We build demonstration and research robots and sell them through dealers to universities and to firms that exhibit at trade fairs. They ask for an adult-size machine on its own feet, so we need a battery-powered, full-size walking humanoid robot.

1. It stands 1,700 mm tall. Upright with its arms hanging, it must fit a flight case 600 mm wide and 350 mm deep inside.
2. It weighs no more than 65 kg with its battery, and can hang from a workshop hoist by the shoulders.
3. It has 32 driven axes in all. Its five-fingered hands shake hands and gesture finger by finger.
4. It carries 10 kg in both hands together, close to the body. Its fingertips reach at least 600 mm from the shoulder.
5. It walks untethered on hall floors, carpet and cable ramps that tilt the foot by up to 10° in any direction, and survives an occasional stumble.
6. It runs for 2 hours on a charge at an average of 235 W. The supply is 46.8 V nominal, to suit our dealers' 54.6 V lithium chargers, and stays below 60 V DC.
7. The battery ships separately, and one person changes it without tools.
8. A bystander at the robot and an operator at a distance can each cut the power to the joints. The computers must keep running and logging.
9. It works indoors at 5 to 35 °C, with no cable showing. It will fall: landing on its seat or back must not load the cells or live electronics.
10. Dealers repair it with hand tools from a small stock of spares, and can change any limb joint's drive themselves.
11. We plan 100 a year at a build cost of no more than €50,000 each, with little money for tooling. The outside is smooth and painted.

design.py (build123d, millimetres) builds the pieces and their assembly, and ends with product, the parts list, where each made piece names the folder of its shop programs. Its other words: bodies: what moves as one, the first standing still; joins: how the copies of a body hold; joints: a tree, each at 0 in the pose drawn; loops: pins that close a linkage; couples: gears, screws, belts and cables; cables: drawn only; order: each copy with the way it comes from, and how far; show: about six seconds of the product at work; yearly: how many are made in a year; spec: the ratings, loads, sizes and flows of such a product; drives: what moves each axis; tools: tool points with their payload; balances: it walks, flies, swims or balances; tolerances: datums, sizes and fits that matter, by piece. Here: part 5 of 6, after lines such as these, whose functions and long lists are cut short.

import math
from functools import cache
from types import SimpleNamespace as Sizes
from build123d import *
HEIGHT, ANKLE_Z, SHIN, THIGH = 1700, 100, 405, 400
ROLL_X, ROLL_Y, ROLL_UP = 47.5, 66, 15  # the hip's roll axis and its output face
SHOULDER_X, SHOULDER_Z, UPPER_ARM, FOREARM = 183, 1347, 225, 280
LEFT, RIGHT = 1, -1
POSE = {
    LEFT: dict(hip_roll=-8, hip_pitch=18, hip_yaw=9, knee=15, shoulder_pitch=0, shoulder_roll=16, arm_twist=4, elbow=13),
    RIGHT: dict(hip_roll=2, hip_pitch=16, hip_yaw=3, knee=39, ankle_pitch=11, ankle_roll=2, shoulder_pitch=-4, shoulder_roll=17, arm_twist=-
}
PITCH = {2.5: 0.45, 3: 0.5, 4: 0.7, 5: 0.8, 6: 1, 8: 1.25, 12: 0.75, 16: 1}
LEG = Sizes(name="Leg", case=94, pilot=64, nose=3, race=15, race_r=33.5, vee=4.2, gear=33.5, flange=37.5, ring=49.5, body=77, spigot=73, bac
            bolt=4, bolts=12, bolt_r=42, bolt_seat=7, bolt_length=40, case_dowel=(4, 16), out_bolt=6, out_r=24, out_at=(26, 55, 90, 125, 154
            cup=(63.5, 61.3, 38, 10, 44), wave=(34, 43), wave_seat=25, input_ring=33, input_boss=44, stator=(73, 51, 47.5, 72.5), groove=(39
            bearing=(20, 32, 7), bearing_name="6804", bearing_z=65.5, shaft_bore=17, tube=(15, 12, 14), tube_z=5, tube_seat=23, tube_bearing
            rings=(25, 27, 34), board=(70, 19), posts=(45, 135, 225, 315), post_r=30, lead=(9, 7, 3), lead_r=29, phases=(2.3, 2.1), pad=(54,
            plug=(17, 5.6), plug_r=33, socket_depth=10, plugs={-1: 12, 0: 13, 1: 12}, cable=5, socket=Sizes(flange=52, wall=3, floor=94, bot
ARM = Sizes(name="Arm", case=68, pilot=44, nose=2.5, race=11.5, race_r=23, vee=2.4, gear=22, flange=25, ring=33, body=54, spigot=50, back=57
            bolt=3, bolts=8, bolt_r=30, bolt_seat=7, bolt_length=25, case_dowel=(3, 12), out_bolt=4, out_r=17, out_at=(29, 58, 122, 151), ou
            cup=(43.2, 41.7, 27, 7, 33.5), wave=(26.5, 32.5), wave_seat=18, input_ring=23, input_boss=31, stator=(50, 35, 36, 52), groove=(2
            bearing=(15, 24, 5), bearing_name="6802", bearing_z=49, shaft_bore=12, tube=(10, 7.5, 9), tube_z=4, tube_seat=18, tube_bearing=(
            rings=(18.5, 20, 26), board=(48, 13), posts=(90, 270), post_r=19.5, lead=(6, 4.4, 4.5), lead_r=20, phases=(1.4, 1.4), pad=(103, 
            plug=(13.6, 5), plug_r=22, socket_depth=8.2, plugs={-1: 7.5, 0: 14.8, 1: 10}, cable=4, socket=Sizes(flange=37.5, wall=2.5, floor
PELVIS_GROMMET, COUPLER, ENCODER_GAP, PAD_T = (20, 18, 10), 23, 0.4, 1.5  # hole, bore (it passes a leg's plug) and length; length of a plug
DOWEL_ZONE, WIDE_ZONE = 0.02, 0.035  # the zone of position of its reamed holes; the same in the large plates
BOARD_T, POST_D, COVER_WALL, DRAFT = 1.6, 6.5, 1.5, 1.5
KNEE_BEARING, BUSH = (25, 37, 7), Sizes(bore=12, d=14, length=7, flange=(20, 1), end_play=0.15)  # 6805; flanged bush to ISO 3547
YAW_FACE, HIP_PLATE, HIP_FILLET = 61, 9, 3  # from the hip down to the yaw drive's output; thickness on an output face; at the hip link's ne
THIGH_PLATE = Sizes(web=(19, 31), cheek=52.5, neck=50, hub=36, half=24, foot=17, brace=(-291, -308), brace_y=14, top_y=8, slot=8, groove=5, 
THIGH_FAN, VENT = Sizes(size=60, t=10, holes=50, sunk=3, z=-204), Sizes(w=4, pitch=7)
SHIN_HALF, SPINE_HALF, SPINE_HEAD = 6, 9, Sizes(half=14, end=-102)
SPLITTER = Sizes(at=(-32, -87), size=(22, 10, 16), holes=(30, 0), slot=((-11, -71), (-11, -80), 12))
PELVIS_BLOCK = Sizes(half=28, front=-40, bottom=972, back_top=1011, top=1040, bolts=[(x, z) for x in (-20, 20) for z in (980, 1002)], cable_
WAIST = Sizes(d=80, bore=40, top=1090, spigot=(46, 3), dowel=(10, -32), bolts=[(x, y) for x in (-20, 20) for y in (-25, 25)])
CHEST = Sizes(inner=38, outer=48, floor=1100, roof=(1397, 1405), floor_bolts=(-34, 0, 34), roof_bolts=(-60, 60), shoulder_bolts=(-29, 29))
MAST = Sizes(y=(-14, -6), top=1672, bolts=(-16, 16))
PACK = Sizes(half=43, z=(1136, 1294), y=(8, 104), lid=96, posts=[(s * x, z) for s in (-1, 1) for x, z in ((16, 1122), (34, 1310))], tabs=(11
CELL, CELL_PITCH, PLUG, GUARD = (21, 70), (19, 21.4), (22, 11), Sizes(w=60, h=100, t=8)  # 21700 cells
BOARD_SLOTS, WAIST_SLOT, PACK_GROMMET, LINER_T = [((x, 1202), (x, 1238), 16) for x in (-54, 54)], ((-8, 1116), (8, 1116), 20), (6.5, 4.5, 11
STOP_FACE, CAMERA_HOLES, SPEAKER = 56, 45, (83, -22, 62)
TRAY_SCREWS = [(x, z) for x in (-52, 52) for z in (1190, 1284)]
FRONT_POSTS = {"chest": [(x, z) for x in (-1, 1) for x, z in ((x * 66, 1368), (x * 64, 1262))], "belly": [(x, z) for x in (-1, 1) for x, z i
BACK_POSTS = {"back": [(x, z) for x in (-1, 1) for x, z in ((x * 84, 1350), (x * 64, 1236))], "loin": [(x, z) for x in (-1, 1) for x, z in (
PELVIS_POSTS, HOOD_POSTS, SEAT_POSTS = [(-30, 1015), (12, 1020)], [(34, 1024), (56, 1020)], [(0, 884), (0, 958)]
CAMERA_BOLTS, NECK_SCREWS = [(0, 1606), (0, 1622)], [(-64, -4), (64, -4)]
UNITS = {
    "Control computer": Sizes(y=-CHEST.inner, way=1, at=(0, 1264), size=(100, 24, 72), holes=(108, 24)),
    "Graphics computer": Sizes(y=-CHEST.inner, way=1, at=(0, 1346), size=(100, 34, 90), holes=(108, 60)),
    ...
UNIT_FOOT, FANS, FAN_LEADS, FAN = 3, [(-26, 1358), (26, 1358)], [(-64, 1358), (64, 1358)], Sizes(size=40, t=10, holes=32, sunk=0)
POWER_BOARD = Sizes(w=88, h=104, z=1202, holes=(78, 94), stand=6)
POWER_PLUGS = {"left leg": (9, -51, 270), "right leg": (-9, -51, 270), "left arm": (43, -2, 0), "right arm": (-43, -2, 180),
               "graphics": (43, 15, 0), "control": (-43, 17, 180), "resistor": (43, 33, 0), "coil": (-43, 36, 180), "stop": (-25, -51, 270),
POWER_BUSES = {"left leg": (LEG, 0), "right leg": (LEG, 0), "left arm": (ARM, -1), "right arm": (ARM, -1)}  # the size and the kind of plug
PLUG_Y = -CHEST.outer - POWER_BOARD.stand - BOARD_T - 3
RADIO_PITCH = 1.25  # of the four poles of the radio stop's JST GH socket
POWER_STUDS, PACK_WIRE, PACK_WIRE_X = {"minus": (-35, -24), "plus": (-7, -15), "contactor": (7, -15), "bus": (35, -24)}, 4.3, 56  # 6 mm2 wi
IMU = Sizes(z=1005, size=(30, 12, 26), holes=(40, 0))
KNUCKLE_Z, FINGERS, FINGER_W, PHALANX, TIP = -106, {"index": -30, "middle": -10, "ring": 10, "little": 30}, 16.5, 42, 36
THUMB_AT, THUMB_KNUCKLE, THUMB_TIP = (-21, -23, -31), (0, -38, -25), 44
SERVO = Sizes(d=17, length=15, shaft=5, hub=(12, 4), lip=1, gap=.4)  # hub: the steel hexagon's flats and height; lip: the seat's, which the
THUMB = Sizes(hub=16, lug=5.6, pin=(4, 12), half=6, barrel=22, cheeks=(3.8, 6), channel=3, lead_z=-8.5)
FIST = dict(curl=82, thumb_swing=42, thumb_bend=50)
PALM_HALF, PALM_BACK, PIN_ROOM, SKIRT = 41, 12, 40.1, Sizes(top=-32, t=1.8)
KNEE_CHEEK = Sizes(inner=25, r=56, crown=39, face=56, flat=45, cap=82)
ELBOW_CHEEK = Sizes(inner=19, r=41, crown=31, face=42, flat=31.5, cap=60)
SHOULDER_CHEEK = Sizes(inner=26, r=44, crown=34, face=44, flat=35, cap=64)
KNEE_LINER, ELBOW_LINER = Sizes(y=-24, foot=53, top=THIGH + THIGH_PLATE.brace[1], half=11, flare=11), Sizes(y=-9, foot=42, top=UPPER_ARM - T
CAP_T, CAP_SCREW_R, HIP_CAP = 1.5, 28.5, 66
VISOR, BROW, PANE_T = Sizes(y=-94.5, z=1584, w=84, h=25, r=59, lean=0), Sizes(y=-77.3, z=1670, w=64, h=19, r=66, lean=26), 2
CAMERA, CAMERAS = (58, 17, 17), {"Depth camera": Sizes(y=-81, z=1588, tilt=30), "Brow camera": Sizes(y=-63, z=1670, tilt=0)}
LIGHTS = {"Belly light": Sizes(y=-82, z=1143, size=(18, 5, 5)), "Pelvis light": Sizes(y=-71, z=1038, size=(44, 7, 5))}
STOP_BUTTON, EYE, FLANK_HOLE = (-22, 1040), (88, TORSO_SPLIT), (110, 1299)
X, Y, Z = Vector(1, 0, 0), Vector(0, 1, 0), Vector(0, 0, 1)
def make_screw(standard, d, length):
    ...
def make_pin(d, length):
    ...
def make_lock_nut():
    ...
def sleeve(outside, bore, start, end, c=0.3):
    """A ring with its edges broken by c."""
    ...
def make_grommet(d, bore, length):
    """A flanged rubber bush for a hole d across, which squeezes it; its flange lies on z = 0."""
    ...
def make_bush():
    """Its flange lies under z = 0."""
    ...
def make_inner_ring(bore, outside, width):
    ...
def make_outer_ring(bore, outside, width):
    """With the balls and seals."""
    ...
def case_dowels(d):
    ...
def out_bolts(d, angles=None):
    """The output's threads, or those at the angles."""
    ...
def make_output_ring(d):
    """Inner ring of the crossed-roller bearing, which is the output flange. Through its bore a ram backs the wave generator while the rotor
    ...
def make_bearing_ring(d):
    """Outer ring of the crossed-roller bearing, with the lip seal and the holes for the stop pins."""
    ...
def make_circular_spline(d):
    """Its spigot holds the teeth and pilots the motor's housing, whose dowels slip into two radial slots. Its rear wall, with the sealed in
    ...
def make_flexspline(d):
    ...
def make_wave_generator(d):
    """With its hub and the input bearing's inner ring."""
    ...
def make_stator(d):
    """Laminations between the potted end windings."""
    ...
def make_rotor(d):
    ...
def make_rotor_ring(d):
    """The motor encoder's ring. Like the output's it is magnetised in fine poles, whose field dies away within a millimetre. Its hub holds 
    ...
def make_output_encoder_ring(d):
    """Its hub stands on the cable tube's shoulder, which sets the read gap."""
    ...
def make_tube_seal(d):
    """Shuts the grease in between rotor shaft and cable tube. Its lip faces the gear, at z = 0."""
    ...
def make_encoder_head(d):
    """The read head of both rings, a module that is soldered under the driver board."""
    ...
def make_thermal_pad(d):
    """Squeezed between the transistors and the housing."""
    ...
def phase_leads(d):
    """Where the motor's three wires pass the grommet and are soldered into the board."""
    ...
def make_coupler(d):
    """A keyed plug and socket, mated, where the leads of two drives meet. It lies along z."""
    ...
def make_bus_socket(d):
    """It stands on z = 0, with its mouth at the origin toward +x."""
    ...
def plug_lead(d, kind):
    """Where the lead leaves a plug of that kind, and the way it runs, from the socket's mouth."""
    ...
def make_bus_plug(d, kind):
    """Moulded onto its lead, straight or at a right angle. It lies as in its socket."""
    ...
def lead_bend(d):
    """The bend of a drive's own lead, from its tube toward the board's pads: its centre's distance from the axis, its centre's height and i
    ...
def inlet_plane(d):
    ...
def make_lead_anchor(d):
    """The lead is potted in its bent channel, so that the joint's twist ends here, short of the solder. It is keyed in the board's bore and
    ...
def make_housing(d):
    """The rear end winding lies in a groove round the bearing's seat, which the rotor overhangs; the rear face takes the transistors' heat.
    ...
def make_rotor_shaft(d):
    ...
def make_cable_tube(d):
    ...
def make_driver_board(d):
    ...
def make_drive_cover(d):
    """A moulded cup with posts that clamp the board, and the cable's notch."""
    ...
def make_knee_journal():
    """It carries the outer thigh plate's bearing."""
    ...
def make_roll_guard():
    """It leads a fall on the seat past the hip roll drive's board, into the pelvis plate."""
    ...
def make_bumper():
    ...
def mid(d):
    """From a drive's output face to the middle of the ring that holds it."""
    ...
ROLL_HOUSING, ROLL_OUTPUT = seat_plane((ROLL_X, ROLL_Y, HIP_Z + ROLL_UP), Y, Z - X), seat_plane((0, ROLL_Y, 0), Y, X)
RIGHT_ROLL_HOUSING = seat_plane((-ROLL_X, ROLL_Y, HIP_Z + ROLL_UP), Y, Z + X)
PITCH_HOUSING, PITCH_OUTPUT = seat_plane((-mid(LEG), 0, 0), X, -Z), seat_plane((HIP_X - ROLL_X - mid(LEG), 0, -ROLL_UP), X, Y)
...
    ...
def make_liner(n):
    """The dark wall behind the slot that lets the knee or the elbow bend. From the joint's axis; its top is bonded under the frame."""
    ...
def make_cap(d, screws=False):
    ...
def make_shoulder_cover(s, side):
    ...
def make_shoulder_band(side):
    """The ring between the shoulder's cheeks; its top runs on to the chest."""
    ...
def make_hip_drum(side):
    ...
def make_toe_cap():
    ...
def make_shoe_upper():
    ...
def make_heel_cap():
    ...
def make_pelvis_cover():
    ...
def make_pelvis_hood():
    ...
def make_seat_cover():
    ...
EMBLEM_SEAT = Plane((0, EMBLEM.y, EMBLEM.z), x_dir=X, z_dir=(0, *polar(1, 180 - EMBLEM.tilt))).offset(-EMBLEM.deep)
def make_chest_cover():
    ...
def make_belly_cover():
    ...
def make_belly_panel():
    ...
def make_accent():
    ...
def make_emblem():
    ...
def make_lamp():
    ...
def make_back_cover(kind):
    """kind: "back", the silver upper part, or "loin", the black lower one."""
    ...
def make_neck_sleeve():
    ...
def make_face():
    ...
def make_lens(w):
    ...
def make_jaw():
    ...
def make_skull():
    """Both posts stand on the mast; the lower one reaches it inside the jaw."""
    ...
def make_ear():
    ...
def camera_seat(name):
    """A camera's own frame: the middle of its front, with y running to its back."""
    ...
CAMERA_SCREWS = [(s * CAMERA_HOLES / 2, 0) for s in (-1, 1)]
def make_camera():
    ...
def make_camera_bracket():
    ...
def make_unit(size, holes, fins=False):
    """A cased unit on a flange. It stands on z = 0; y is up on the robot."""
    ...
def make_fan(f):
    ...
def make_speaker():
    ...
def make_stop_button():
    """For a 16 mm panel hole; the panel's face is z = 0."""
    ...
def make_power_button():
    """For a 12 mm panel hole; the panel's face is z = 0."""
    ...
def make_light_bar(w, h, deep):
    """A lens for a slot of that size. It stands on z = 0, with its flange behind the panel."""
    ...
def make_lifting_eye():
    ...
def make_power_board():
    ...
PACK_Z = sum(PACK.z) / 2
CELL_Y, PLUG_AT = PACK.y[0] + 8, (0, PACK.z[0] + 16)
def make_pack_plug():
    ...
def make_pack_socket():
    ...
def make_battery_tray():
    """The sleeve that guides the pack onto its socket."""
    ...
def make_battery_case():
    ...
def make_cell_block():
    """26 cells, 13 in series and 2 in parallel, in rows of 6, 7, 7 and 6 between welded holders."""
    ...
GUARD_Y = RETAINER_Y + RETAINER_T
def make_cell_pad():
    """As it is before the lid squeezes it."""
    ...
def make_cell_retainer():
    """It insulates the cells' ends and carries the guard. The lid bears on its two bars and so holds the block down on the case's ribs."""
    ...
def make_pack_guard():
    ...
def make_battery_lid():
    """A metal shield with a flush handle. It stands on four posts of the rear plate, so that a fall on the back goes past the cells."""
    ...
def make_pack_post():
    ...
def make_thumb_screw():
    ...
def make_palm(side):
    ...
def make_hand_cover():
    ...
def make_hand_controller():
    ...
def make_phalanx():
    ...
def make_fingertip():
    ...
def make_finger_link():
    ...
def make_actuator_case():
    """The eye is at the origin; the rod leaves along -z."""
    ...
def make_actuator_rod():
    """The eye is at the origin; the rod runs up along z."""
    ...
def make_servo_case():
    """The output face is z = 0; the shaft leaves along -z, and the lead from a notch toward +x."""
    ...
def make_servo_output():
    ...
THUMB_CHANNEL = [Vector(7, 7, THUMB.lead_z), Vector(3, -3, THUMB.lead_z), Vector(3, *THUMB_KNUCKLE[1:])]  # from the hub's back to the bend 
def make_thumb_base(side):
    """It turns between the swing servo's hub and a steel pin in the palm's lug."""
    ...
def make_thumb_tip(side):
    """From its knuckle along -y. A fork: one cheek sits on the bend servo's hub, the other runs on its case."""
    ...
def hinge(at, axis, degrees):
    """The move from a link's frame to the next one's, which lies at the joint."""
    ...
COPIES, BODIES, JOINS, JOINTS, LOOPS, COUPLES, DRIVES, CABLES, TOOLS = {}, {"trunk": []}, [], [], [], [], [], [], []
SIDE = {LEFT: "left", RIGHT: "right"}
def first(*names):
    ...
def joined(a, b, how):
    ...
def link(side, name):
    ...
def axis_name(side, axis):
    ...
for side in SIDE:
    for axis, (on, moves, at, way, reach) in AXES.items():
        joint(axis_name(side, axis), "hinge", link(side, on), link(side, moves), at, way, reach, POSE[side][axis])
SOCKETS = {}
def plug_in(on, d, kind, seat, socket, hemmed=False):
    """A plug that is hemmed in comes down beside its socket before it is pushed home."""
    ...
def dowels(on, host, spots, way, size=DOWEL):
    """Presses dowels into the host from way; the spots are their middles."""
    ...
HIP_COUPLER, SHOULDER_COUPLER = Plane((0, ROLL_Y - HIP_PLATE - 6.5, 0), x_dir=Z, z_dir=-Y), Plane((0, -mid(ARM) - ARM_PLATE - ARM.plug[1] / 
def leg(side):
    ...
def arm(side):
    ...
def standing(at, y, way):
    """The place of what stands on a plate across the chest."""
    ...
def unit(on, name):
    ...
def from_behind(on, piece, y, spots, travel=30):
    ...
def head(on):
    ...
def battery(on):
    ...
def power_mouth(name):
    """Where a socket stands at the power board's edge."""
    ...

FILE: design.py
def robot():
    on, b, c, board = link(LEFT, "trunk"), PELVIS_BLOCK, CHEST, POWER_BOARD
    plate, beam = on.put("Pelvis plate"), on.put("Pelvis block")
    column = on.put("Waist column")
    waist = [first(column), dowels(on, column, [(*WAIST.dowel, WAIST.top)], Z), dowels(on, column, [(*WAIST.dowel, b.top)], -Z)]
    pins = [joined(on.put(f"Dowel {LEG.dowel}x{LEG.dowel_length}", standing(p, PELVIS_FRONT - LEG.dowel_length / 2, 1)), beam, "press") for p in PELVIS_DOWELS]
    steps = [first(plate), on.step(Y, 20, joined(on.put("Pelvis grommet", standing((0, b.cable_z), PELVIS_REAR, 1)), plate, "press"))]
    (rolls, legs), (pitches, arms) = zip(*map(leg, SIDE)), zip(*map(arm, SIDE))
    steps += [*rolls[0], *rolls[1], *on.group("pelvis block", [first(beam), on.step(Y, 20, *pins)], -Y, 60), from_behind(on, "Screw M6x25", PELVIS_REAR - b.sunk, b.bolts, 60),
              on.step(-Y, 30, on.put("Inertial sensor", standing((0, IMU.z), b.front, -1))), on.screws("Screw M3x8", [(x, b.front - UNIT_FOOT, z) for x, z in unit_screws((0, IMU.z), IMU.holes)], -Y, 30),
              *legs[0], *legs[1], *on.group("waist", waist, Z, 30), on.step(Z, 30, on.put("Chest floor")), on.screws("Screw M5x70", [(*p, c.floor) for p in WAIST.bolts], Z, 90)]
    # The chest frame is built up on its front plate, and closed by the rear one.
    spots = unit_screws((0, board.z), board.holes)
    wall, pcb = on.put("Front plate"), on.put("Power board", standing((0, board.z), -c.outer - board.stand, -1))
    lined = lambda a, b, _: Plane(((a[0] + b[0]) / 2, -c.outer, (a[1] + b[1]) / 2), x_dir=(b[0] - a[0], 0, b[1] - a[1]), z_dir=-Y)
    liners = [on.put("Waist slot liner", lined(*WAIST_SLOT)), *(on.put("Board slot liner", lined(*way)) for way in BOARD_SLOTS), *(on.put("Pack wire grommet", standing(p, -c.outer, -1)) for p in pack_wire_holes())]
    buses = [(d, kind, power_mouth(name), joined(on.put(f"{d.name} bus socket", power_mouth(name)), pcb, "solder")) for name, (d, kind) in POWER_BUSES.items()]
    front = [first(wall), on.step(-Y, 20, *(joined(liner, wall, "press") for liner in liners)), *(step for name in UNITS for step in unit(on, name)),
             on.step(-Y, 20, *(on.put("Spacer", standing(p, -c.outer, -1)) for p in spots)), *on.group("power board", [first(pcb), on.step(-Y, 20, *(bus[-1] for bus in buses))], -Y, 20),
             on.screws("Screw M3x14", [(x, -c.outer - board.stand - BOARD_T, z) for x, z in spots], -Y, 30), *(plug_in(on, *bus) for bus in buses)]
    roof, tray = on.put("Chest roof"), on.put("Battery tray")
    top = [first(roof), on.step(Z, 30, on.put("Head mast")), on.screws("Screw M5x16", [(x, sum(MAST.y) / 2, c.roof[0]) for x in MAST.bolts], -Z, 30),
           on.step(Z, 300, on.put("Neck sleeve")), on.screws("Screw M3x10", [(*p, c.roof[1] + 2.6) for p in NECK_SCREWS], Z, 30),
           on.step(Z, 30, *(on.put("Lifting eye", Plane((s * EYE[0], EYE[1], c.roof[1]))) for s in (-1, 1)), *(joined(on.put("Speaker", Plane((s * SPEAKER[0], SPEAKER[1], c.roof[1]))), roof, "glue") for s in (-1, 1)))]
    rear = [first(on.put("Rear plate")), on.step(Y, 30, *(on.put("Fan", standing(p, c.outer, 1)) for p in FANS)), from_behind(on, "Screw M3x16", c.outer + FAN.t, fan_screws())]
    bolts = lambda s: [on.screws(f"Screw M{d}x20", [(x, s * c.outer, z) for size, x, z in chest_bolts() if size == d], s * Y, 30) for d in (5, 4)]
    steps += [*on.group("front plate", front, -Y, 80), *pitches[0], *pitches[1], *on.group("chest roof", top, Z, 40), *bolts(-1)]
    belly, panel, chest, pelvis = (on.put(piece) for piece in ("Belly cover", "Belly panel", "Chest cover", "Pelvis cover"))
    emblem, out = joined(on.put("Emblem", EMBLEM_SEAT), chest, "glue"), EMBLEM_SEAT.z_dir
    button = Plane((-STOP_FACE, *STOP_BUTTON), z_dir=-X)
    lights = {name: joined(on.put(name, standing((0, bar.z), bar.y, -1)), cover, "glue") for (name, bar), cover in zip(LIGHTS.items(), (panel, pelvis))}
    steps += [*on.group("rear plate", rear, Y, 60), *bolts(1),
              *on.group("battery tray", [first(tray), on.step(-Y, 20, joined(on.put("Pack socket"), tray, "glue"))], Y, 70), from_behind(on, "Screw M3x10", c.outer + 2.6, TRAY_SCREWS),
              *on.group("belly", [first(joined(panel, belly, "glue")), on.step(-Y, 30, joined(on.put("Accent"), panel, "glue")), on.step(Y, 20, lights["Belly light"]), on.step(Y, 150, belly)], -Y, 130),
              *on.group("chest", [first(chest), on.step(out, 20, emblem), on.step(out, 20, joined(on.put("Emblem lamp", EMBLEM_SEAT), emblem, "glue"))], -Y, 130),
              from_behind(on, "Tapping screw 2.9x19", -c.inner, FRONT_POSTS["chest"] + FRONT_POSTS["belly"], 110), from_behind(on, "Pack post", c.outer, PACK.posts),
              on.step(Y, 120, on.put("Loin cover")), on.step(Y, 120, on.put("Back cover")), from_behind(on, "Screw M4x10", post_seat(c.outer), BACK_POSTS["back"] + BACK_POSTS["loin"], 80),
              *on.group("pelvis cover", [first(pelvis), on.step(-X, 30, on.put("Stop button", button)), on.step(X, 20, on.put("Stop button nut", button)), on.step(Y, 200, lights["Pelvis light"])], -Y, 120),
              on.step(Y, 150, on.put("Pelvis hood")), *(on.screws("Screw M4x10", [(s * post_seat(b.half), y, z) for y, z in PELVIS_POSTS + HOOD_POSTS], s * X, 40) for s in (-1, 1)),
              on.step(Y, 150, on.put("Seat cover")), from_behind(on, "Screw M4x12", post_seat(PELVIS_REAR), SEAT_POSTS, 60), *arms[0], *arms[1], *head(on), *battery(on)]
    return steps


ORDER = robot()


# ======== Cables. A station is a link, a point in it and the way that the cable runs there.
def cable(d, *stations):
    CABLES.append({"d": d, "finish": "black rubber", "through": [[on.body, on.point(p), on.way(way)] for on, p, way in stations]})


def twin(d, *stations):
    """Two leads side by side."""
    ways = [Vector(on.way(way)) for on, _, way in stations]
    across, path = Plane((0, 0, 0), z_dir=ways[0]).x_dir * d / 2, []
    for (on, p, _), before, way in zip(stations, [ways[0], *ways], ways):
        if before.cross(way).length > 1e-6:
            across = across.rotate(Axis((0, 0, 0), before.cross(way)), before.get_angle(way))
        path.append((on.body, Vector(on.point(p)), across, list(way)))
    for s, colour in ((1, "red"), (-1, "black")):
        CABLES.append({"d": d, "finish": f"{colour} rubber", "through": [[body, list(p + s * off), way] for body, p, off, way in path]})


def run(on, *stations):
    return [(on, p, way) for p, way in stations]


def back(stations):
    return [(on, p, -Vector(way)) for on, p, way in reversed(stations)]


def inner_plug(side, axis):
    """A drive's own lead: up its cable tube and through its anchor to where it is soldered into the board. It is threaded on the bench."""
    s = SOCKETS[axis_name(side, axis)]
    (x, z, r), way = lead_bend(s.d), inlet_plane(s.d).x_dir
    return run(s.case, (way * (x - r) + Z * z, Z), (way * x + Z * (z + r), way), (way * s.d.inlet[0] + Z * (z + r), way))


def outer_plug(side, axis):
    """From the plug in the socket at the board's rim."""
    s = SOCKETS[axis_name(side, axis)]
    return run(s.case, s.lead)


def coupler_end(on, seat, k):
    """k: 0 where a lead goes in, 1 where the next one comes out."""
    return run(on, (seat.origin + seat.z_dir * (COUPLER - 1 if k else 1), seat.z_dir))


def power_plug(name):
    """From a socket at the power board's edge, or from the bus plug in it."""
    on, mouth = link(LEFT, "trunk"), power_mouth(name)
    return run(on.on(mouth), plug_lead(*POWER_BUSES[name])) if name in POWER_BUSES else run(on, ((mouth.origin.X, PLUG_Y, mouth.origin.Z), mouth.x_dir))


def leg_cables(side):
    trunk, bracket, hip, thigh, shin = (link(side, name) for name in ("trunk", "hip bracket", "hip", "thigh", "shin"))
    d, knee, z = LEG.cable, -THIGH, PELVIS_BLOCK.cable_z
    cable(d, *power_plug(f"{SIDE[side]} leg"), *run(trunk, ((9, -58.4, 1133.4), -Z), ((9, -41, 1116), Y), ((8, -24, 1116), Y), ((6, -7, 1099), -Z), ((5, -5, 1036), -Z), ((4, 40, z), Y), ((4, 133, z), Y),
                                                    ((7.3, 148.4, 976), (.22, 0, -1)), ((10.8, 148.4, 960.2), (.22, 0, -1))), *back(outer_plug(side, "hip_roll")))
    cable(d, *back(inner_plug(side, "hip_roll")), *coupler_end(bracket, HIP_COUPLER, 0))
    cable(d, *coupler_end(bracket, HIP_COUPLER, 1), *run(bracket, ((28, 0, -ROLL_UP), X)), *inner_plug(side, "hip_pitch"))
    cable(d, *outer_plug(side, "hip_pitch"), *run(hip, ((25.8, 0, -47.1), (-.87, 0, -.5)), ((4.3, 0, -59.5), (-.87, 0, -.5)), ((-3.4, 0, -72.8), -Z)), *inner_plug(side, "hip_yaw"))
    cable(d, *outer_plug(side, "hip_yaw"), *run(thigh, ((-45, 0, -165), -Z), ((-31, 0, knee + 118), -Z), ((-35, 0, knee + 76), (-.25, 0, -1)), ((-47, 0, knee + 34), (-.1, 0, -1)), ((-47.8, 0, knee + 11.9), -Z),
                                                ((-32.5, 0, knee - 3.4), X)), *inner_plug(side, "knee"))
    yaw, fan = -YAW_FACE - LEG.board_z + .8, THIGH_PLATE.half + THIGH_FAN.t / 2  # the fan's lead leaves the yaw drive under its bus plug
    twin(1.1, *run(thigh, ((-LEG.board[0] / 2, 0, yaw), -X), ((-40, 0, yaw), -X), ((-45, 5, yaw), Y), ((-40, 24, -152), (.4, .4, -1)), ((-35, fan, -181), -Z), ((-THIGH_FAN.size / 2, fan, -186), X)))
    (y, z), (length, high, wide) = SPLITTER.at, SPLITTER.size
    x, front = SHIN_HALF + high / 2 + 1, y - wide / 2 + 2.5
    cable(d, *outer_plug(side, "knee"), *run(shin, ((28, -31.8, -31.8), -X), ((12.6, -34.5, -47), (0, -.18, -1)), ((x, front, z + length / 2), -Z)))
    d = ARM.cable
    cable(d, *run(shin, ((x, front, z - length / 2), -Z), ((10.5, -45.5, -128), -Z), ((10.5, -46, -180), -Z), ((11, -43, -228), (0, .15, -1)), ((14.8, -21.3, -251.5), (0, 1, 0))), *back(outer_plug(side, "ankle_roll")))
    cable(d, *run(shin, ((x, y + wide / 2, -79), Y), ((-.4, -11.6, -79), -X), ((-13.5, -17.5, -90.5), (0, -.45, -.9)), ((-14.8, -23.7, -114), -Z)), *back(outer_plug(side, "ankle_pitch")))


def arm_cables(side):
    trunk, shoulder, deltoid, upper, fore = (link(side, name) for name in ("trunk", "shoulder", "deltoid", "upper arm", "forearm"))
    d, elbow, z = ARM.cable, -UPPER_ARM, POWER_BOARD.z + POWER_PLUGS["left arm"][1]
    cable(d, *power_plug(f"{SIDE[side]} arm"), *run(trunk, ((50.5, -37, z), Y), ((62, -10, z + 30), (.3, .3, 1)), ((75.9, 0, 1300), Z)), *back(outer_plug(side, "shoulder_pitch")))
    cable(d, *back(inner_plug(side, "shoulder_pitch")), *run(shoulder, ((-53.9, -1.6, 0), X), ((-43.5, 4, 0), (.65, 1, 0)), ((-31.5, 22.4, 0), (.65, 1, 0))), *back(outer_plug(side, "shoulder_roll")))
    cable(d, *back(inner_plug(side, "shoulder_roll")), *run(deltoid, ((0, -26.2, 1.6), -Y)), *coupler_end(deltoid, SHOULDER_COUPLER, 0))
    cable(d, *coupler_end(deltoid, SHOULDER_COUPLER, 1), *run(deltoid, ((0, -28, -44.3), (0, 1, -.15)), ((0, -8.8, -47.9), (0, 1, -.15)), ((0, 1.6, -60.4), -Z)), *inner_plug(side, "arm_twist"))
    cable(d, *outer_plug(side, "arm_twist"), *run(upper, ((-32.8, 0, -129), -Z), ((-33.2, 0, elbow + 10.6), -Z), ((-21, 0, elbow - 1.6), X)), *inner_plug(side, "elbow"))
    cable(d, *outer_plug(side, "elbow"), *run(fore, ((21.2, 0, -29.5), -X), ((9, 0, -41.7), -Z), ((9, 0, -FOREARM - 18), -Z), ((PALM_BACK + 2, 0, -FOREARM - 42), -Z)))
    palm, x = fore.next(fore.body, Pos(0, 0, -FOREARM)), PALM_BACK + 1.6
    for y in FINGERS.values():
        twin(.6, *run(palm, ((x, y / 6, -42), Z), ((x, y * .6, -33), (0, y, 0)), ((x - 1, y, -37), (-.5, y / 60, -1)), ((10.8, y, -42), (-.5, 0, -1))))
    base = palm.next(f"{SIDE[side]} thumb base", hinge(THUMB_AT, -Z, FIST["thumb_swing"]))
    lead = lambda y, z: run(palm, ((x, -9, -42), Z), ((x, -15, z), -Y), ((7, y, z), -X), ((-7.5, y, z), -X))
    twin(.6, *lead(-21, -29.2), *run(palm, ((THUMB_AT[0] + SERVO.d / 2 - 1.5, THUMB_AT[1], -29.2), -X)))
    mouth, turn, end = THUMB_CHANNEL  # the bend servo's lead hangs in a loop beside the thumb's hub, which gives it the swing
    inward, along = (turn - mouth).normalized(), (end - turn).normalized()
    twin(.6, *lead(-20, -31.4), *run(palm, ((-11.2, -20, -35), -Z), ((-13.4, -16.4, -42.5), -Z), ((-12, -18.6, -45.3), (.5, -.85, 0)), ((-10.8, -20.8, -42.5), Z)),
         *run(base, (mouth + inward * 2, inward), (turn - inward * 1.5, inward), (turn + along * 1.5, along), (end - along * (SERVO.d / 2 - 1.5), along)))


# Supply and signals
#   Pack        46.8 V (54.6 V full), 10 Ah, 50 A lasting and 90 A peak, guarded and fused in the pack, and switched by the button in its lid. It is charged off the robot
#               Both poles run to the power board's studs (6 mm2, ring lugs), and from there plus runs through the contactor to the bus stud. The controller shares out the pack's current
#   Drive bus   46.8 V; a slow fuse of 40 A for each leg (hip and knee at rated torque and full speed take 32 A; 80 A pass for a second) and of 15 A for each arm
#               Above 56 V a chopper switches the brake resistor in, which takes 47 A or 2.6 kW
#   12 V        5 A from the power board's converter, fed ahead of the contactor: both computers, radio stop, lights, contactor coil
#   Legs        one sleeved bundle (2 x 2.5 mm2 of thin-walled 200 C wire and a CAN-FD pair; 40 A plugs) from driver to driver: hip roll, hip pitch, hip yaw, knee, ankle splitter
#               The splitter has a fuse of 15 A and a lead of the arms' kind for each ankle driver
#   Arms        one sleeved bundle (2 x 1.5 mm2 and a CAN-FD pair; XT30 2+2 plugs, 15 A lasting and 30 A peak): shoulder pitch, shoulder roll, twist, elbow, hand controller
#               No plug passes a tube: each drive's own lead ends outside it, in the next drive's socket or in a coupler. Its loose, finely stranded cores twist within the tube, up to the anchor
#   Motors      each on the driver board of its own drive, by three wires through the housing: 2.5 mm2 for 16 A rated and 63 A for a second in a leg drive, 0.75 mm2 for 5 A and 15 A in an arm drive
#               The read head of both encoders lies under that board, and a thermistor between its transistors. There are no brakes
#               The yaw driver feeds its thigh's fan from its own 12 V, by a low socket under the board
#   Hands       four finger actuators and two thumb servos on the hand controller's six channels (8 V). Only their supply leads are drawn, not their sensors'
#   Stop        the button's contact and the radio stop's relay lie in series with the contactor's coil: either one cuts the drive bus, and the computers stay on
#   Computers   the control computer has the four CAN-FD branches, the inertial sensor (5 V) and both fans (12 V); the graphics computer both cameras (USB) and the speakers
#               An Ethernet lead joins the two. The resistor plugs that end the CAN branches, and the ties that hold the cables to the frames, are not drawn
def trunk_cables():
    on, c, lead, pack = link(LEFT, "trunk"), CHEST, PELVIS_BLOCK.lead_z, PLUG_AT[1]
    plate = lambda name: [*power_plug(name), (on, (math.copysign(56, POWER_PLUGS[name][0]), PLUG_Y + 56 - abs(POWER_PLUGS[name][0]), POWER_BOARD.z + POWER_PLUGS[name][1]), Y)]
    waist = lambda x: run(on, ((x, 4, lead + 14), Z), ((x, 6, 1100), Z))
    guard, (top, foot) = GUARD_Y + GUARD.t / 2, (PACK_Z + s * GUARD.h / 2 for s in (1, -1))
    for s in (-1, 1):  # the pack's two poles: from the cells to the guard, and from there past the cells to the plug
        cable(PACK_WIRE, *run(on, ((s * 11, CELL_Y + CELL[1] + 1.5, top + 15), (0, .6, -1)), ((s * 11, guard, top), -Z)))
        cable(PACK_WIRE, *run(on, ((s * 22.3, guard, foot), -Z), ((s * 22.3, guard, foot - 10.5), -Z), ((s * 22.3, guard - 13, foot - 23.5), -Y), ((s * 22.3, CELL_Y + 9, foot - 24.5), -Y),
                        ((s * 11, PACK.y[0] + 4, foot - 21), (-s, 0, .6))))
    for s, stud, behind in ((-1, "minus", [((-56, -30, 1178), Y), ((-42, -7, pack - 3), (1, .2, -.4)), ((-13, 0, pack - 3), X)]), (-1, "plus", [((-56, -26, 1187), Y), ((-40, -4, pack + 6), (1, .2, -.6)), ((-13, 0, pack + 3), X)]),
                            (1, "contactor", [((56, -34, 1187), Y), ((42, -14, pack + 14), (-.8, 0, -.8)), ((20, -18, pack + 6), (-1, -.3, 0))]), (1, "bus", [((56, -37, 1178), Y), ((46, -19, pack + 4), (-.7, 0, -1)), ((20, -27, pack - 9), -X)])):
        x, z = POWER_STUDS[stud]
        lug = [((x + s * 5, PLUG_Y - 4, POWER_BOARD.z + z), s * X), ((s * 42.5, PLUG_Y - 4, POWER_BOARD.z + z), s * X), ((s * PACK_WIRE_X, PLUG_Y + 9.5, POWER_BOARD.z + z), Y)]
        cable(PACK_WIRE, *run(on, *lug, *behind))
    twin(1.2, *plate("coil"), *run(on, ((-56, -38, 1238), Y), ((-53, -30, 1226), -Z), ((-45, -22, 1196), -Z), ((-20, -22, pack + 10), X)))
    twin(2.3, *plate("resistor"), *run(on, ((56, -38, 1235), Y), ((52, -27, 1222), (-.3, 0, -1)), ((32, -28, 1212), -X)))
    cable(4, *plate("graphics"), *run(on, ((56, -18, 1262), Z), ((66, -18, 1318), Z), ((50, -18, 1334), -X)))
    cable(4, *plate("control"), *run(on, ((-66, -20, 1240), Z), ((-50, -24, 1262), X)))
    cable(3, *run(on, ((-50, -20, 1328), -X), ((-64, -20, 1312), -Z), ((-50, -20, 1296), X)))
    twin(1.1, *run(on, ((0, guard, PACK.button_z + 5), Z), ((0, guard, foot), Z)))
    twin(1.3, *run(on, ((-46, STOP_BUTTON[0] + 7, STOP_BUTTON[1]), (0, 1, -.5)), ((-30, 4, lead), X), ((-16, 4, lead), X)), *waist(-6),
          *run(on, ((-4, -6, 1120), -Y), ((-4, -46, 1120), -Y), ((-16, PLUG_Y, 1134), (-.6, 0, 1))), *back(power_plug("stop")))
    twin(1.1, *run(on, ((0, LIGHTS["Pelvis light"].y + 2, LIGHTS["Pelvis light"].z), Y), ((2, -42, lead + 2), Y), ((2, -14, lead + 2), Y)), *waist(2),
          *run(on, ((1, -6, 1120), -Y), ((1, -46, 1120), -Y), ((16, PLUG_Y, 1134), (.6, 0, 1))), *back(power_plug("lights")))
    twin(1.1, *run(on, ((6, LIGHTS["Belly light"].y + 2, LIGHTS["Belly light"].z), Y), ((18, -64, 1138), (1, .5, 0))), *back(power_plug("lights")))
    cable(3, *run(on, ((-2, -48, IMU.z + 13), Z), ((-2, -39, lead - 1), Y), ((-2, -12, lead - 1), Y)), *waist(-1.5), *run(on, ((-32, -12, 1134), (-.5, -.3, 1)), ((-45, -26, 1200), Z), ((-45, -28, 1228), Z)))
    radio_x = POWER_PLUGS["radio"][0]
    for x in (radio_x - RADIO_PITCH, radio_x + RADIO_PITCH):  # the receiver's supply, and its relay's contact
        twin(1.2, *run(on, ((x, PLUG_Y, power_mouth("radio").origin.Z), Z), ((x, -53, UNITS["Radio stop"].at[1] - 13), Z)))
    twin(1.1, *power_plug("emblem"), *run(on, ((8, -70, 1300), Z)), *back(run(on.on(EMBLEM_SEAT), ((0, 0, 1.5), -Z), ((0, 0, -5), -Z))))
    for s, name in zip((-1, 1), CAMERAS):
        cable(4, *run(on.on(camera_seat(name)), ((s * 12, CAMERA[1] - 5, -CAMERA[2] / 2), (0, .4, -1))), *run(on, ((s * 8, -12, 1574), (0, 1, -.6)), ((s * 9, 8, 1540), -Z), ((s * 9, 9, 1392), -Z), ((s * 9, -4, 1379), -Y)))
        x, y, hole_x = SPEAKER
        twin(1.1, *run(on, ((s * (x - 12), y, c.roof[1] + 3), -s * X), ((s * (hole_x + 5), y, c.roof[1] + 3), -s * X), ((s * hole_x, y, c.roof[1] - 2), -Z), ((s * hole_x, y, c.roof[0]), -Z), ((s * 50, y, 1366), -s * X)))
        x, z = FAN_LEADS[1]
        twin(1.1, *run(on, ((s * (FANS[1][0] + FAN.size / 2), c.outer + 5, z), s * X), ((s * (x - 7), c.outer + 5, z), s * X), ((s * x, c.outer - 2, z), -Y), ((s * x, c.inner - 2, z), -Y), ((s * (x - 4), -12, 1310), (0, -.5, -1)), ((s * 50, -28, 1288), -s * X)))


for side in SIDE:
    leg_cables(side)
    arm_cables(side)
for s in SOCKETS.values():  # the motor's three phases
    for p in phase_leads(s.d):
        cable(s.d.phases[0], *run(s.case, *(((*p, z), Z) for z in (s.d.stator[3], s.d.board_z))))
trunk_cables()


def copies(name, piece):
    return [place * piece for place in COPIES[name]]


if __name__ == "__main__":
    assembly = Compound(children=[
        *copies("Leg housing", make_housing(LEG)),  # Leg housing
        *copies("Leg rotor shaft", make_rotor_shaft(LEG)),  # Leg rotor shaft
        *copies("Leg cable tube", make_cable_tube(LEG)),  # Leg cable tube
        *copies("Leg driver board", make_driver_board(LEG)),  # Leg driver board
        *copies("Leg drive cover", make_drive_cover(LEG)),  # Leg drive cover
        *copies("Leg output ring", make_output_ring(LEG)),  # Leg output ring
        *copies("Leg bearing ring", make_bearing_ring(LEG)),  # Leg bearing ring
        *copies("Leg circular spline", make_circular_spline(LEG)),  # Leg circular spline
        *copies("Leg flexspline", make_flexspline(LEG)),  # Leg flexspline
        *copies("Leg wave generator", make_wave_generator(LEG)),  # Leg wave generator
        *copies("Leg stator", make_stator(LEG)),  # Leg stator
        *copies("Leg rotor", make_rotor(LEG)),  # Leg rotor
        *copies("Leg rotor encoder ring", make_rotor_ring(LEG)),  # Leg rotor encoder ring
        *copies("Leg output encoder ring", make_output_encoder_ring(LEG)),  # Leg output encoder ring
        *copies("Leg encoder head", make_encoder_head(LEG)),  # Leg encoder head
        *copies("Leg thermal pad", make_thermal_pad(LEG)),  # Leg thermal pad
        *copies("Arm housing", make_housing(ARM)),  # Arm housing
        *copies("Arm rotor shaft", make_rotor_shaft(ARM)),  # Arm rotor shaft
        *copies("Arm cable tube", make_cable_tube(ARM)),  # Arm cable tube
        *copies("Arm driver board", make_driver_board(ARM)),  # Arm driver board
        *copies("Arm drive cover", make_drive_cover(ARM)),  # Arm drive cover
        *copies("Arm output ring", make_output_ring(ARM)),  # Arm output ring
        *copies("Arm bearing ring", make_bearing_ring(ARM)),  # Arm bearing ring
        *copies("Arm circular spline", make_circular_spline(ARM)),  # Arm circular spline
        *copies("Arm flexspline", make_flexspline(ARM)),  # Arm flexspline
        *copies("Arm wave generator", make_wave_generator(ARM)),  # Arm wave generator
        *copies("Arm stator", make_stator(ARM)),  # Arm stator
        *copies("Arm rotor", make_rotor(ARM)),  # Arm rotor
        *copies("Arm rotor encoder ring", make_rotor_ring(ARM)),  # Arm rotor encoder ring
        *copies("Arm output encoder ring", make_output_encoder_ring(ARM)),  # Arm output encoder ring
        *copies("Arm encoder head", make_encoder_head(ARM)),  # Arm encoder head
        *copies("Arm thermal pad", make_thermal_pad(ARM)),  # Arm thermal pad
        *copies("Leg tube seal", make_tube_seal(LEG)),  # Leg tube seal
        *copies("Arm tube seal", make_tube_seal(ARM)),  # Arm tube seal
        *copies("Leg lead anchor", make_lead_anchor(LEG)),  # Leg lead anchor
        *copies("Arm lead anchor", make_lead_anchor(ARM)),  # Arm lead anchor
        *copies("Leg bus socket", make_bus_socket(LEG)),  # Leg bus socket
        *copies("Arm bus socket", make_bus_socket(ARM)),  # Arm bus socket
        *copies("Leg forward plug", make_bus_plug(LEG, -1)),  # Leg forward plug
        *copies("Leg straight plug", make_bus_plug(LEG, 0)),  # Leg straight plug
        *copies("Leg rearward plug", make_bus_plug(LEG, 1)),  # Leg rearward plug
        *copies("Arm forward plug", make_bus_plug(ARM, -1)),  # Arm forward plug
        *copies("Arm straight plug", make_bus_plug(ARM, 0)),  # Arm straight plug
        *copies("Arm rearward plug", make_bus_plug(ARM, 1)),  # Arm rearward plug
        *copies("Knee journal", make_knee_journal()),  # Knee journal
        *copies("Roll guard", make_roll_guard()),  # Roll guard
        *copies("Bumper", make_bumper()),  # Bumper
        *copies("Bearing 6702 outer ring", make_outer_ring(*LEG.tube_bearing)),  # Bearing 6702 outer ring
        *copies("Bearing 6702 inner ring", make_inner_ring(*LEG.tube_bearing)),  # Bearing 6702 inner ring
        *copies("Bearing 6700 outer ring", make_outer_ring(*ARM.tube_bearing)),  # Bearing 6700 outer ring
        *copies("Bearing 6700 inner ring", make_inner_ring(*ARM.tube_bearing)),  # Bearing 6700 inner ring
        *copies("Bearing 6804 outer ring", make_outer_ring(*LEG.bearing)),  # Bearing 6804 outer ring
        *copies("Bearing 6804 inner ring", make_inner_ring(*LEG.bearing)),  # Bearing 6804 inner ring
        *copies("Bearing 6802 outer ring", make_outer_ring(*ARM.bearing)),  # Bearing 6802 outer ring
        *copies("Bearing 6802 inner ring", make_inner_ring(*ARM.bearing)),  # Bearing 6802 inner ring
        *copies("Bearing 6805 outer ring", make_outer_ring(*KNEE_BEARING)),  # Bearing 6805 outer ring
        *copies("Bearing 6805 inner ring", make_inner_ring(*KNEE_BEARING)),  # Bearing 6805 inner ring
        *copies("Left hip bracket", make_hip_bracket(LEFT)),  # Left hip bracket
        *copies("Right hip bracket", make_hip_bracket(RIGHT)),  # Right hip bracket
        *copies("Left hip link", make_hip_link(LEFT)),  # Left hip link
        *copies("Right hip link", make_hip_link(RIGHT)),  # Right hip link
        *copies("Left inner thigh plate", make_thigh_plate(-1, LEFT)),  # Left inner thigh plate
        *copies("Right inner thigh plate", make_thigh_plate(-1, RIGHT)),  # Right inner thigh plate
        *copies("Left shin plate", make_shin_plate(LEFT)),  # Left shin plate
        *copies("Right shin plate", make_shin_plate(RIGHT)),  # Right shin plate
        *copies("Left elbow bracket", make_elbow_bracket(LEFT)),  # Left elbow bracket
        *copies("Right elbow bracket", make_elbow_bracket(RIGHT)),  # Right elbow bracket
        *copies("Left forearm plate", make_forearm_plate(LEFT)),  # Left forearm plate
        *copies("Right forearm plate", make_forearm_plate(RIGHT)),  # Right forearm plate
        *copies("Thigh socket", make_socket(LEG)),  # Thigh socket
        *copies("Arm socket", make_socket(ARM)),  # Arm socket
        *copies("Outer thigh plate", make_thigh_plate(1)),  # Outer thigh plate
        *copies("Ankle cheek", make_ankle_cheek()),  # Ankle cheek
        *copies("Front upright", make_upright(-1)),  # Front upright
        *copies("Rear upright", make_upright(1)),  # Rear upright
        *copies("Foot plate", make_foot_plate()),  # Foot plate
        *copies("Crank", make_crank()),  # Crank
        *copies("Shoulder link", make_shoulder_link()),  # Shoulder link
        *copies("Yoke", make_yoke()),  # Yoke
        *copies("Pelvis plate", make_pelvis_plate()),  # Pelvis plate
        *copies("Pelvis block", make_pelvis_block()),  # Pelvis block
        *copies("Waist column", make_waist_column()),  # Waist column
        *copies("Chest floor", make_chest_floor()),  # Chest floor
        *copies("Chest roof", make_chest_roof()),  # Chest roof
        *copies("Shoulder plate", make_shoulder_plate()),  # Shoulder plate
        *copies("Front plate", make_chest_plate(-1)),  # Front plate
        *copies("Rear plate", make_chest_plate(1)),  # Rear plate
        *copies("Head mast", make_head_mast()),  # Head mast
        *copies("Ankle cross", make_ankle_cross()),  # Ankle cross
        *copies("Sole", make_sole()),  # Sole
        *copies("Long ankle rod", make_rod(0)),  # Long ankle rod
        *copies("Short ankle rod", make_rod(1)),  # Short ankle rod
        *copies("Ball stud", make_ball_stud()),  # Ball stud
        *copies("Ball eye", make_ball_eye()),  # Ball eye
        *copies("Left inner hip cover", make_limb_cover(hip_cover, -1, LEFT)),  # Left inner hip cover
        *copies("Right inner hip cover", make_limb_cover(hip_cover, -1, RIGHT)),  # Right inner hip cover
        *copies("Left outer hip cover", make_limb_cover(hip_cover, 1, LEFT)),  # Left outer hip cover

        *copies("Right outer hip cover", make_limb_cover(hip_cover, 1, RIGHT)),  # Right outer hip cover
        *copies("Left inner thigh cover", make_limb_cover(thigh_cover, -1, LEFT)),  # Left inner thigh cover
        *copies("Right inner thigh cover", make_limb_cover(thigh_cover, -1, RIGHT)),  # Right inner thigh cover
        *copies("Left outer thigh cover", make_limb_cover(thigh_cover, 1, LEFT)),  # Left outer thigh cover
        *copies("Right outer thigh cover", make_limb_cover(thigh_cover, 1, RIGHT)),  # Right outer thigh cover
        *copies("Left inner shin cover", make_limb_cover(calf_cover, -1, LEFT)),  # Left inner shin cover
        *copies("Right inner shin cover", make_limb_cover(calf_cover, -1, RIGHT)),  # Right inner shin cover
        *copies("Left outer shin cover", make_limb_cover(calf_cover, 1, LEFT)),  # Left outer shin cover
        *copies("Right outer shin cover", make_limb_cover(calf_cover, 1, RIGHT)),  # Right outer shin cover
        *copies("Left inner upper arm cover", make_limb_cover(upper_arm_cover, -1, LEFT)),  # Left inner upper arm cover
        *copies("Right inner upper arm cover", make_limb_cover(upper_arm_cover, -1, RIGHT)),  # Right inner upper arm cover
        *copies("Left outer upper arm cover", make_limb_cover(upper_arm_cover, 1, LEFT)),  # Left outer upper arm cover
        *copies("Right outer upper arm cover", make_limb_cover(upper_arm_cover, 1, RIGHT)),  # Right outer upper arm cover
        *copies("Left inner forearm cover", make_limb_cover(forearm_cover, -1, LEFT)),  # Left inner forearm cover
        *copies("Right inner forearm cover", make_limb_cover(forearm_cover, -1, RIGHT)),  # Right inner forearm cover
        *copies("Left outer forearm cover", make_limb_cover(forearm_cover, 1, LEFT)),  # Left outer forearm cover
        *copies("Right outer forearm cover", make_limb_cover(forearm_cover, 1, RIGHT)),  # Right outer forearm cover
        *copies("Left front shoulder cover", make_shoulder_cover(-1, LEFT)),  # Left front shoulder cover
        *copies("Right front shoulder cover", make_shoulder_cover(-1, RIGHT)),  # Right front shoulder cover
        *copies("Left back shoulder cover", make_shoulder_cover(1, LEFT)),  # Left back shoulder cover
        *copies("Right back shoulder cover", make_shoulder_cover(1, RIGHT)),  # Right back shoulder cover
        *copies("Knee liner", make_liner(KNEE_LINER)),  # Knee liner
        *copies("Elbow liner", make_liner(ELBOW_LINER)),  # Elbow liner
        *copies("Left inner knee shroud", make_limb_cover(knee_shroud, -1, LEFT)),  # Left inner knee shroud
        *copies("Right inner knee shroud", make_limb_cover(knee_shroud, -1, RIGHT)),  # Right inner knee shroud
        *copies("Left outer knee shroud", make_limb_cover(knee_shroud, 1, LEFT)),  # Left outer knee shroud
        *copies("Right outer knee shroud", make_limb_cover(knee_shroud, 1, RIGHT)),  # Right outer knee shroud
        *copies("Inner elbow cover", make_elbow_cover(-1)),  # Inner elbow cover
        *copies("Outer elbow cover", make_elbow_cover(1)),  # Outer elbow cover
        *copies("Left shoulder band", make_shoulder_band(LEFT)),  # Left shoulder band
        *copies("Right shoulder band", make_shoulder_band(RIGHT)),  # Right shoulder band
        *copies("Left hip drum", make_hip_drum(LEFT)),  # Left hip drum
        *copies("Right hip drum", make_hip_drum(RIGHT)),  # Right hip drum
        *copies("Knee cap", make_cap(KNEE_CHEEK.cap)),  # Knee cap
        *copies("Hip cap", make_cap(HIP_CAP)),  # Hip cap
        *copies("Elbow cap", make_cap(ELBOW_CHEEK.cap)),  # Elbow cap
        *copies("Shoulder cap", make_cap(SHOULDER_CHEEK.cap, screws=True)),  # Shoulder cap
        *copies("Toe cap", make_toe_cap()),  # Toe cap
        *copies("Shoe upper", make_shoe_upper()),  # Shoe upper
        *copies("Heel cap", make_heel_cap()),  # Heel cap
        *copies("Pelvis cover", make_pelvis_cover()),  # Pelvis cover
        *copies("Pelvis hood", make_pelvis_hood()),  # Pelvis hood
        *copies("Seat cover", make_seat_cover()),  # Seat cover
        *copies("Chest cover", make_chest_cover()),  # Chest cover
        *copies("Belly cover", make_belly_cover()),  # Belly cover
        *copies("Belly panel", make_belly_panel()),  # Belly panel
        *copies("Accent", make_accent()),  # Accent
        *copies("Emblem", make_emblem()),  # Emblem
        *copies("Neck sleeve", make_neck_sleeve()),  # Neck sleeve
        *copies("Face", make_face()),  # Face
        *copies("Jaw", make_jaw()),  # Jaw
        *copies("Skull", make_skull()),  # Skull
        *copies("Ear", make_ear()),  # Ear
        *copies("Camera bracket", make_camera_bracket()),  # Camera bracket
        *copies("Battery tray", make_battery_tray()),  # Battery tray
        *copies("Battery case", make_battery_case()),  # Battery case
        *copies("Battery lid", make_battery_lid()),  # Battery lid
        *copies("Hand cover", make_hand_cover()),  # Hand cover
        *copies("Phalanx", make_phalanx()),  # Phalanx
        *copies("Fingertip", make_fingertip()),  # Fingertip
        *copies("Back cover", make_back_cover("back")),  # Back cover
        *copies("Loin cover", make_back_cover("loin")),  # Loin cover
        *copies("Visor", make_lens(VISOR)),  # Visor
        *copies("Brow window", make_lens(BROW)),  # Brow window
        *copies("Left palm", make_palm(LEFT)),  # Left palm
        *copies("Right palm", make_palm(RIGHT)),  # Right palm
        *copies("Left thumb base", make_thumb_base(LEFT)),  # Left thumb base
        *copies("Right thumb base", make_thumb_base(RIGHT)),  # Right thumb base
        *copies("Left thumb tip", make_thumb_tip(LEFT)),  # Left thumb tip
        *copies("Right thumb tip", make_thumb_tip(RIGHT)),  # Right thumb tip
        *copies("Finger link", make_finger_link()),  # Finger link
        *copies("Power board", make_power_board()),  # Power board
        *copies("Finger actuator", make_actuator_case()),  # Finger actuator
        *copies("Finger spindle", make_actuator_rod()),  # Finger spindle
        *copies("Thumb servo", make_servo_case()),  # Thumb servo
        *copies("Thumb servo output", make_servo_output()),  # Thumb servo output
        *copies("Hand controller", make_hand_controller()),  # Hand controller
        *copies("Control computer", make_unit(UNITS["Control computer"].size, UNITS["Control computer"].holes, fins=True)),  # Control computer
        *copies("Graphics computer", make_unit(UNITS["Graphics computer"].size, UNITS["Graphics computer"].holes, fins=True)),  # Graphics computer
        *copies("Contactor", make_unit(UNITS["Contactor"].size, UNITS["Contactor"].holes)),  # Contactor
        *copies("Brake resistor", make_unit(UNITS["Brake resistor"].size, UNITS["Brake resistor"].holes)),  # Brake resistor
        *copies("Radio stop", make_unit(UNITS["Radio stop"].size, UNITS["Radio stop"].holes)),  # Radio stop
        *copies("Inertial sensor", make_unit(IMU.size, IMU.holes)),  # Inertial sensor
        *copies("Fan", make_fan(FAN)),  # Fan
        *copies("Thigh fan", make_fan(THIGH_FAN)),  # Thigh fan
        *copies("Speaker", make_speaker()),  # Speaker
        *copies("Depth camera", make_camera()),  # Depth camera
        *copies("Brow camera", make_camera()),  # Brow camera
        *copies("Emblem lamp", make_lamp()),  # Emblem lamp
        *copies("Stop button", make_stop_button()),  # Stop button
        *copies("Stop button nut", sleeve(20, 16, -6, -3)),  # Stop button nut
        *copies("Belly light", make_light_bar(*LIGHTS["Belly light"].size)),  # Belly light
        *copies("Pelvis light", make_light_bar(*LIGHTS["Pelvis light"].size)),  # Pelvis light
        *copies("Lifting eye", make_lifting_eye()),  # Lifting eye
        *copies("Spacer", sleeve(6, 3.2, 0, POWER_BOARD.stand)),  # Spacer
        *copies("Lead grommet", make_grommet(*ARM.lead)),  # Lead grommet
        *copies("Leg lead grommet", make_grommet(*LEG.lead)),  # Leg lead grommet
        *copies("Hip coupler", make_coupler(LEG)),  # Hip coupler
        *copies("Shoulder coupler", make_coupler(ARM)),  # Shoulder coupler
        *copies("Ankle splitter", make_unit(SPLITTER.size, SPLITTER.holes)),  # Ankle splitter
        *copies("Pelvis grommet", make_grommet(*PELVIS_GROMMET)),  # Pelvis grommet
        *copies("Pack wire grommet", make_grommet(*PACK_GROMMET)),  # Pack wire grommet
        *copies("Board slot liner", make_slot_liner(*BOARD_SLOTS[0])),  # Board slot liner
        *copies("Waist slot liner", make_slot_liner(*WAIST_SLOT)),  # Waist slot liner
        *copies("Cell block", make_cell_block()),  # Cell block
        *copies("Cell pad", make_cell_pad()),  # Cell pad
        *copies("Cell retainer", make_cell_retainer()),  # Cell retainer
        *copies("Pack guard", make_pack_guard()),  # Pack guard
        *copies("Pack plug", make_pack_plug()),  # Pack plug
        *copies("Pack socket", make_pack_socket()),  # Pack socket
        *copies("Pack post", make_pack_post()),  # Pack post
        *copies("Thumb screw", make_thumb_screw()),  # Thumb screw
        *copies("Nut M8", make_lock_nut()),  # Nut M8
        *copies("Ankle bush", make_bush()),  # Ankle bush
        *copies("Power button", make_power_button()),  # Power button
        *copies("Power button nut", sleeve(15, 12, -10.5, -8)),  # Power button nut
        *copies("Button screw M3x8", make_screw("ISO7380", 3, 8)),  # Button screw M3x8
        *copies("Button screw M3x10", make_screw("ISO7380", 3, 10)),  # Button screw M3x10
        *copies("Button screw M6x16", make_screw("ISO7380", 6, 16)),  # Button screw M6x16
        *copies("Countersunk screw M5x16", make_screw("ISO10642", 5, 16)),  # Countersunk screw M5x16
        *copies("Dowel 3x12", make_pin(*ARM.case_dowel)),  # Dowel 3x12
        *copies("Dowel 4x10", make_pin(4, 10)),  # Dowel 4x10
        *copies("Dowel 4x16", make_pin(*LEG.case_dowel)),  # Dowel 4x16
        *copies("Dowel 4x20", make_pin(*FORK_DOWEL)),  # Dowel 4x20
        *copies("Dowel 6x12", make_pin(6, 12)),  # Dowel 6x12
        *copies("Pin 2x6", make_pin(2, 6)),  # Pin 2x6
        *copies("Pin 2x16", make_pin(2, 16)),  # Pin 2x16
        *copies("Pin 2x80", make_pin(2, 80)),  # Pin 2x80
        *copies("Pin 2.5x16", make_pin(2.5, 16)),  # Pin 2.5x16
        *copies("Pin 3x80", make_pin(3, 80)),  # Pin 3x80
        *copies("Pin 4x12", make_pin(*THUMB.pin)),  # Pin 4x12
        *copies("Screw M2.5x6", make_screw("ISO4762", 2.5, 6)),  # Screw M2.5x6
        *copies("Screw M2.5x10", make_screw("ISO4762", 2.5, 10)),  # Screw M2.5x10
        *copies("Screw M3x8", make_screw("ISO4762", 3, 8)),  # Screw M3x8
        *copies("Screw M3x10", make_screw("ISO4762", 3, 10)),  # Screw M3x10
        *copies("Screw M3x14", make_screw("ISO4762", 3, 14)),  # Screw M3x14
        *copies("Screw M3x16", make_screw("ISO4762", 3, 16)),  # Screw M3x16
        *copies("Screw M3x25", make_screw("ISO4762", 3, 25)),  # Screw M3x25
        *copies("Screw M4x10", make_screw("ISO4762", 4, 10)),  # Screw M4x10
        *copies("Screw M4x12", make_screw("ISO4762", 4, 12)),  # Screw M4x12
        *copies("Screw M4x16", make_screw("ISO4762", 4, 16)),  # Screw M4x16
        *copies("Screw M4x20", make_screw("ISO4762", 4, 20)),  # Screw M4x20
        *copies("Screw M4x40", make_screw("ISO4762", 4, 40)),  # Screw M4x40
        *copies("Screw M5x16", make_screw("ISO4762", 5, 16)),  # Screw M5x16
        *copies("Screw M5x20", make_screw("ISO4762", 5, 20)),  # Screw M5x20
        *copies("Screw M5x30", make_screw("ISO4762", 5, 30)),  # Screw M5x30
        *copies("Screw M5x70", make_screw("ISO4762", 5, 70)),  # Screw M5x70
        *copies("Screw M6x20", make_screw("ISO4762", 6, 20)),  # Screw M6x20
        *copies("Screw M6x25", make_screw("ISO4762", 6, 25)),  # Screw M6x25
        *copies("Screw M6x50", make_screw("ISO4762", 6, 50)),  # Screw M6x50
        *copies("Tapping screw 2.2x6.5", make_screw("TAPPING", 2.2, 6.5)),  # Tapping screw 2.2x6.5
        *copies("Tapping screw 2.9x9.5", make_screw("TAPPING", 2.9, 9.5)),  # Tapping screw 2.9x9.5
        *copies("Tapping screw 2.9x13", make_screw("TAPPING", 2.9, 13)),  # Tapping screw 2.9x13
        *copies("Tapping screw 2.9x19", make_screw("TAPPING", 2.9, 19)),  # Tapping screw 2.9x19
    ])

# ======== The product
ALLOY, STEEL, NYLON = "aluminium 7075-T6", "alloy steel 42CrMo4", "PA12"
SILVER, GUNMETAL, SLATE, GRAPHITE, BLACK, RED = "#cfd2d8 paint", "#5c6068 paint", "#6d7888 paint", "#2c303a paint", "#121318 paint", "#e8282c paint"
ANODISED, BLACKENED, TINTED = "dark grey anodised aluminium", "blackened steel", "#06070c plastic"
LEG_GEAR, ARM_GEAR = (f"strain wave reducer, high-torque long cup, size {size}, {d.ratio}:1, closed, with crossed-roller output bearing, input bearing and seals" for size, d in ((25, LEG), (17, ARM)))
LEG_ENCODER, ARM_ENCODER = (f"dual absolute magnetic encoder, {d.rings[2]} mm, hollow shaft: two multi-pole nonius rings and their read head, 19 bit, SPI, 3.3 V" for d in (LEG, ARM))
DEPTH_CAMERA = "stereo depth camera 58 x 17 x 17, USB 5 V 1.5 W"
LEG_MOTOR, ARM_MOTOR = "frameless motor 73 x 25, 50 mm rotor, 18 mm stack, 48 V, 1.3 N m rated, 5.2 N m peak", "frameless motor 50 x 16, 34 mm rotor, 12 mm stack, 48 V, 0.45 N m rated, 1.35 N m peak"
BALL_END, FINGER_ACTUATOR = "ball joint rod end M8, its stud with hexagon sockets", "micro linear actuator, self-locking lead screw, 8 V 4 W, 13 mm, 150 N, with position sensor"
THUMB_SERVO = "micro worm gear servo, 8 V 3 W, 0.7 N m, with position sensor and steel hexagon hub"
LEG_BUS, ARM_BUS = "keyed, 2 + 2 poles, 60 V 40 A", "XT30 2+2, 60 V 15 A"
LEG_TUBE_BEARING, ARM_TUBE_BEARING = ("sealed ball bearing {}-2RS, {} x {} x {}".format(d.tube_bearing_name, *d.tube_bearing) for d in (LEG, ARM))


def made(name, material, finish):
    return {"folder": name.lower().replace(" ", "_"), "material": material, "finish": finish}


def bought(name, grams, finish, **more):
    return {"bought": name, "grams": grams, "finish": finish, **more}


def thread(male, d, start, end):
    return {"male": male, "d": d, "pitch": PITCH[d], "from": list(start), "to": list(end)}


def output_threads(d):
    return [thread(False, d.out_bolt, (*p, 0), (*p, d.out_thread)) for p in out_bolts(d)]


def camera_threads():
    return [thread(False, 3, (x, CAMERA[1], z), (x, CAMERA[1] - 5, z)) for x, z in CAMERA_SCREWS]


def dowel_places(d, z, *seats, zone=DOWEL_ZONE):
    """The holes for the case dowels of the drives that sit there, so far behind the output face."""
    return [{"at": [round(v, 3) for v in seat.from_local_coords((*p, z))], "position": zone} for seat in seats for p in case_dowels(d)]


# Both of a drive's dowels go into the link that holds it, so each pair of holes is reamed in one set-up and held close.
CLOSE_HOLES = {
    **{f"{d.name} housing": dowel_places(d, (d.gear + d.flange) / 2, Plane.XY) for d in (LEG, ARM)},
    **{f"{side.title()} {piece}": holes for side in SIDE.values() for piece, holes in (
        ("hip link", dowel_places(LEG, mid(LEG), PITCH_HOUSING)), ("forearm plate", dowel_places(ARM, mid(ARM), ELBOW_HOUSING)),
        ("shin plate", dowel_places(LEG, mid(LEG), KNEE_HOUSING, zone=WIDE_ZONE) + dowel_places(ARM, mid(SHIN_RING), *ANKLE_HOUSINGS, zone=WIDE_ZONE)))},
    "Pelvis plate": dowel_places(LEG, mid(LEG), ROLL_HOUSING, RIGHT_ROLL_HOUSING, zone=WIDE_ZONE), "Thigh socket": dowel_places(LEG, mid(LEG), Plane.XY), "Arm socket": dowel_places(ARM, mid(ARM), Plane.XY),
    "Shoulder plate": dowel_places(ARM, mid(ARM), ARM_PITCH_HOUSING), "Shoulder link": dowel_places(ARM, mid(ARM), ELBOW_HOUSING),
}


def move(seconds, **sides):
    digits = {"curl": FINGERS, "thumb_swing": ["thumb swing"], "thumb_bend": ["thumb bend"]}
    fingers = {f"{SIDE[side]} {digit}": value - FIST[axis] for axis, names in digits.items() for side, value in zip(SIDE, sides.pop(axis, ())) for digit in names}
    return {"move": {**{axis_name(side, axis): round(value - POSE[side][axis], 1) for axis, values in sides.items() for side, value in zip(SIDE, values)}, **fingers}, "seconds": seconds}
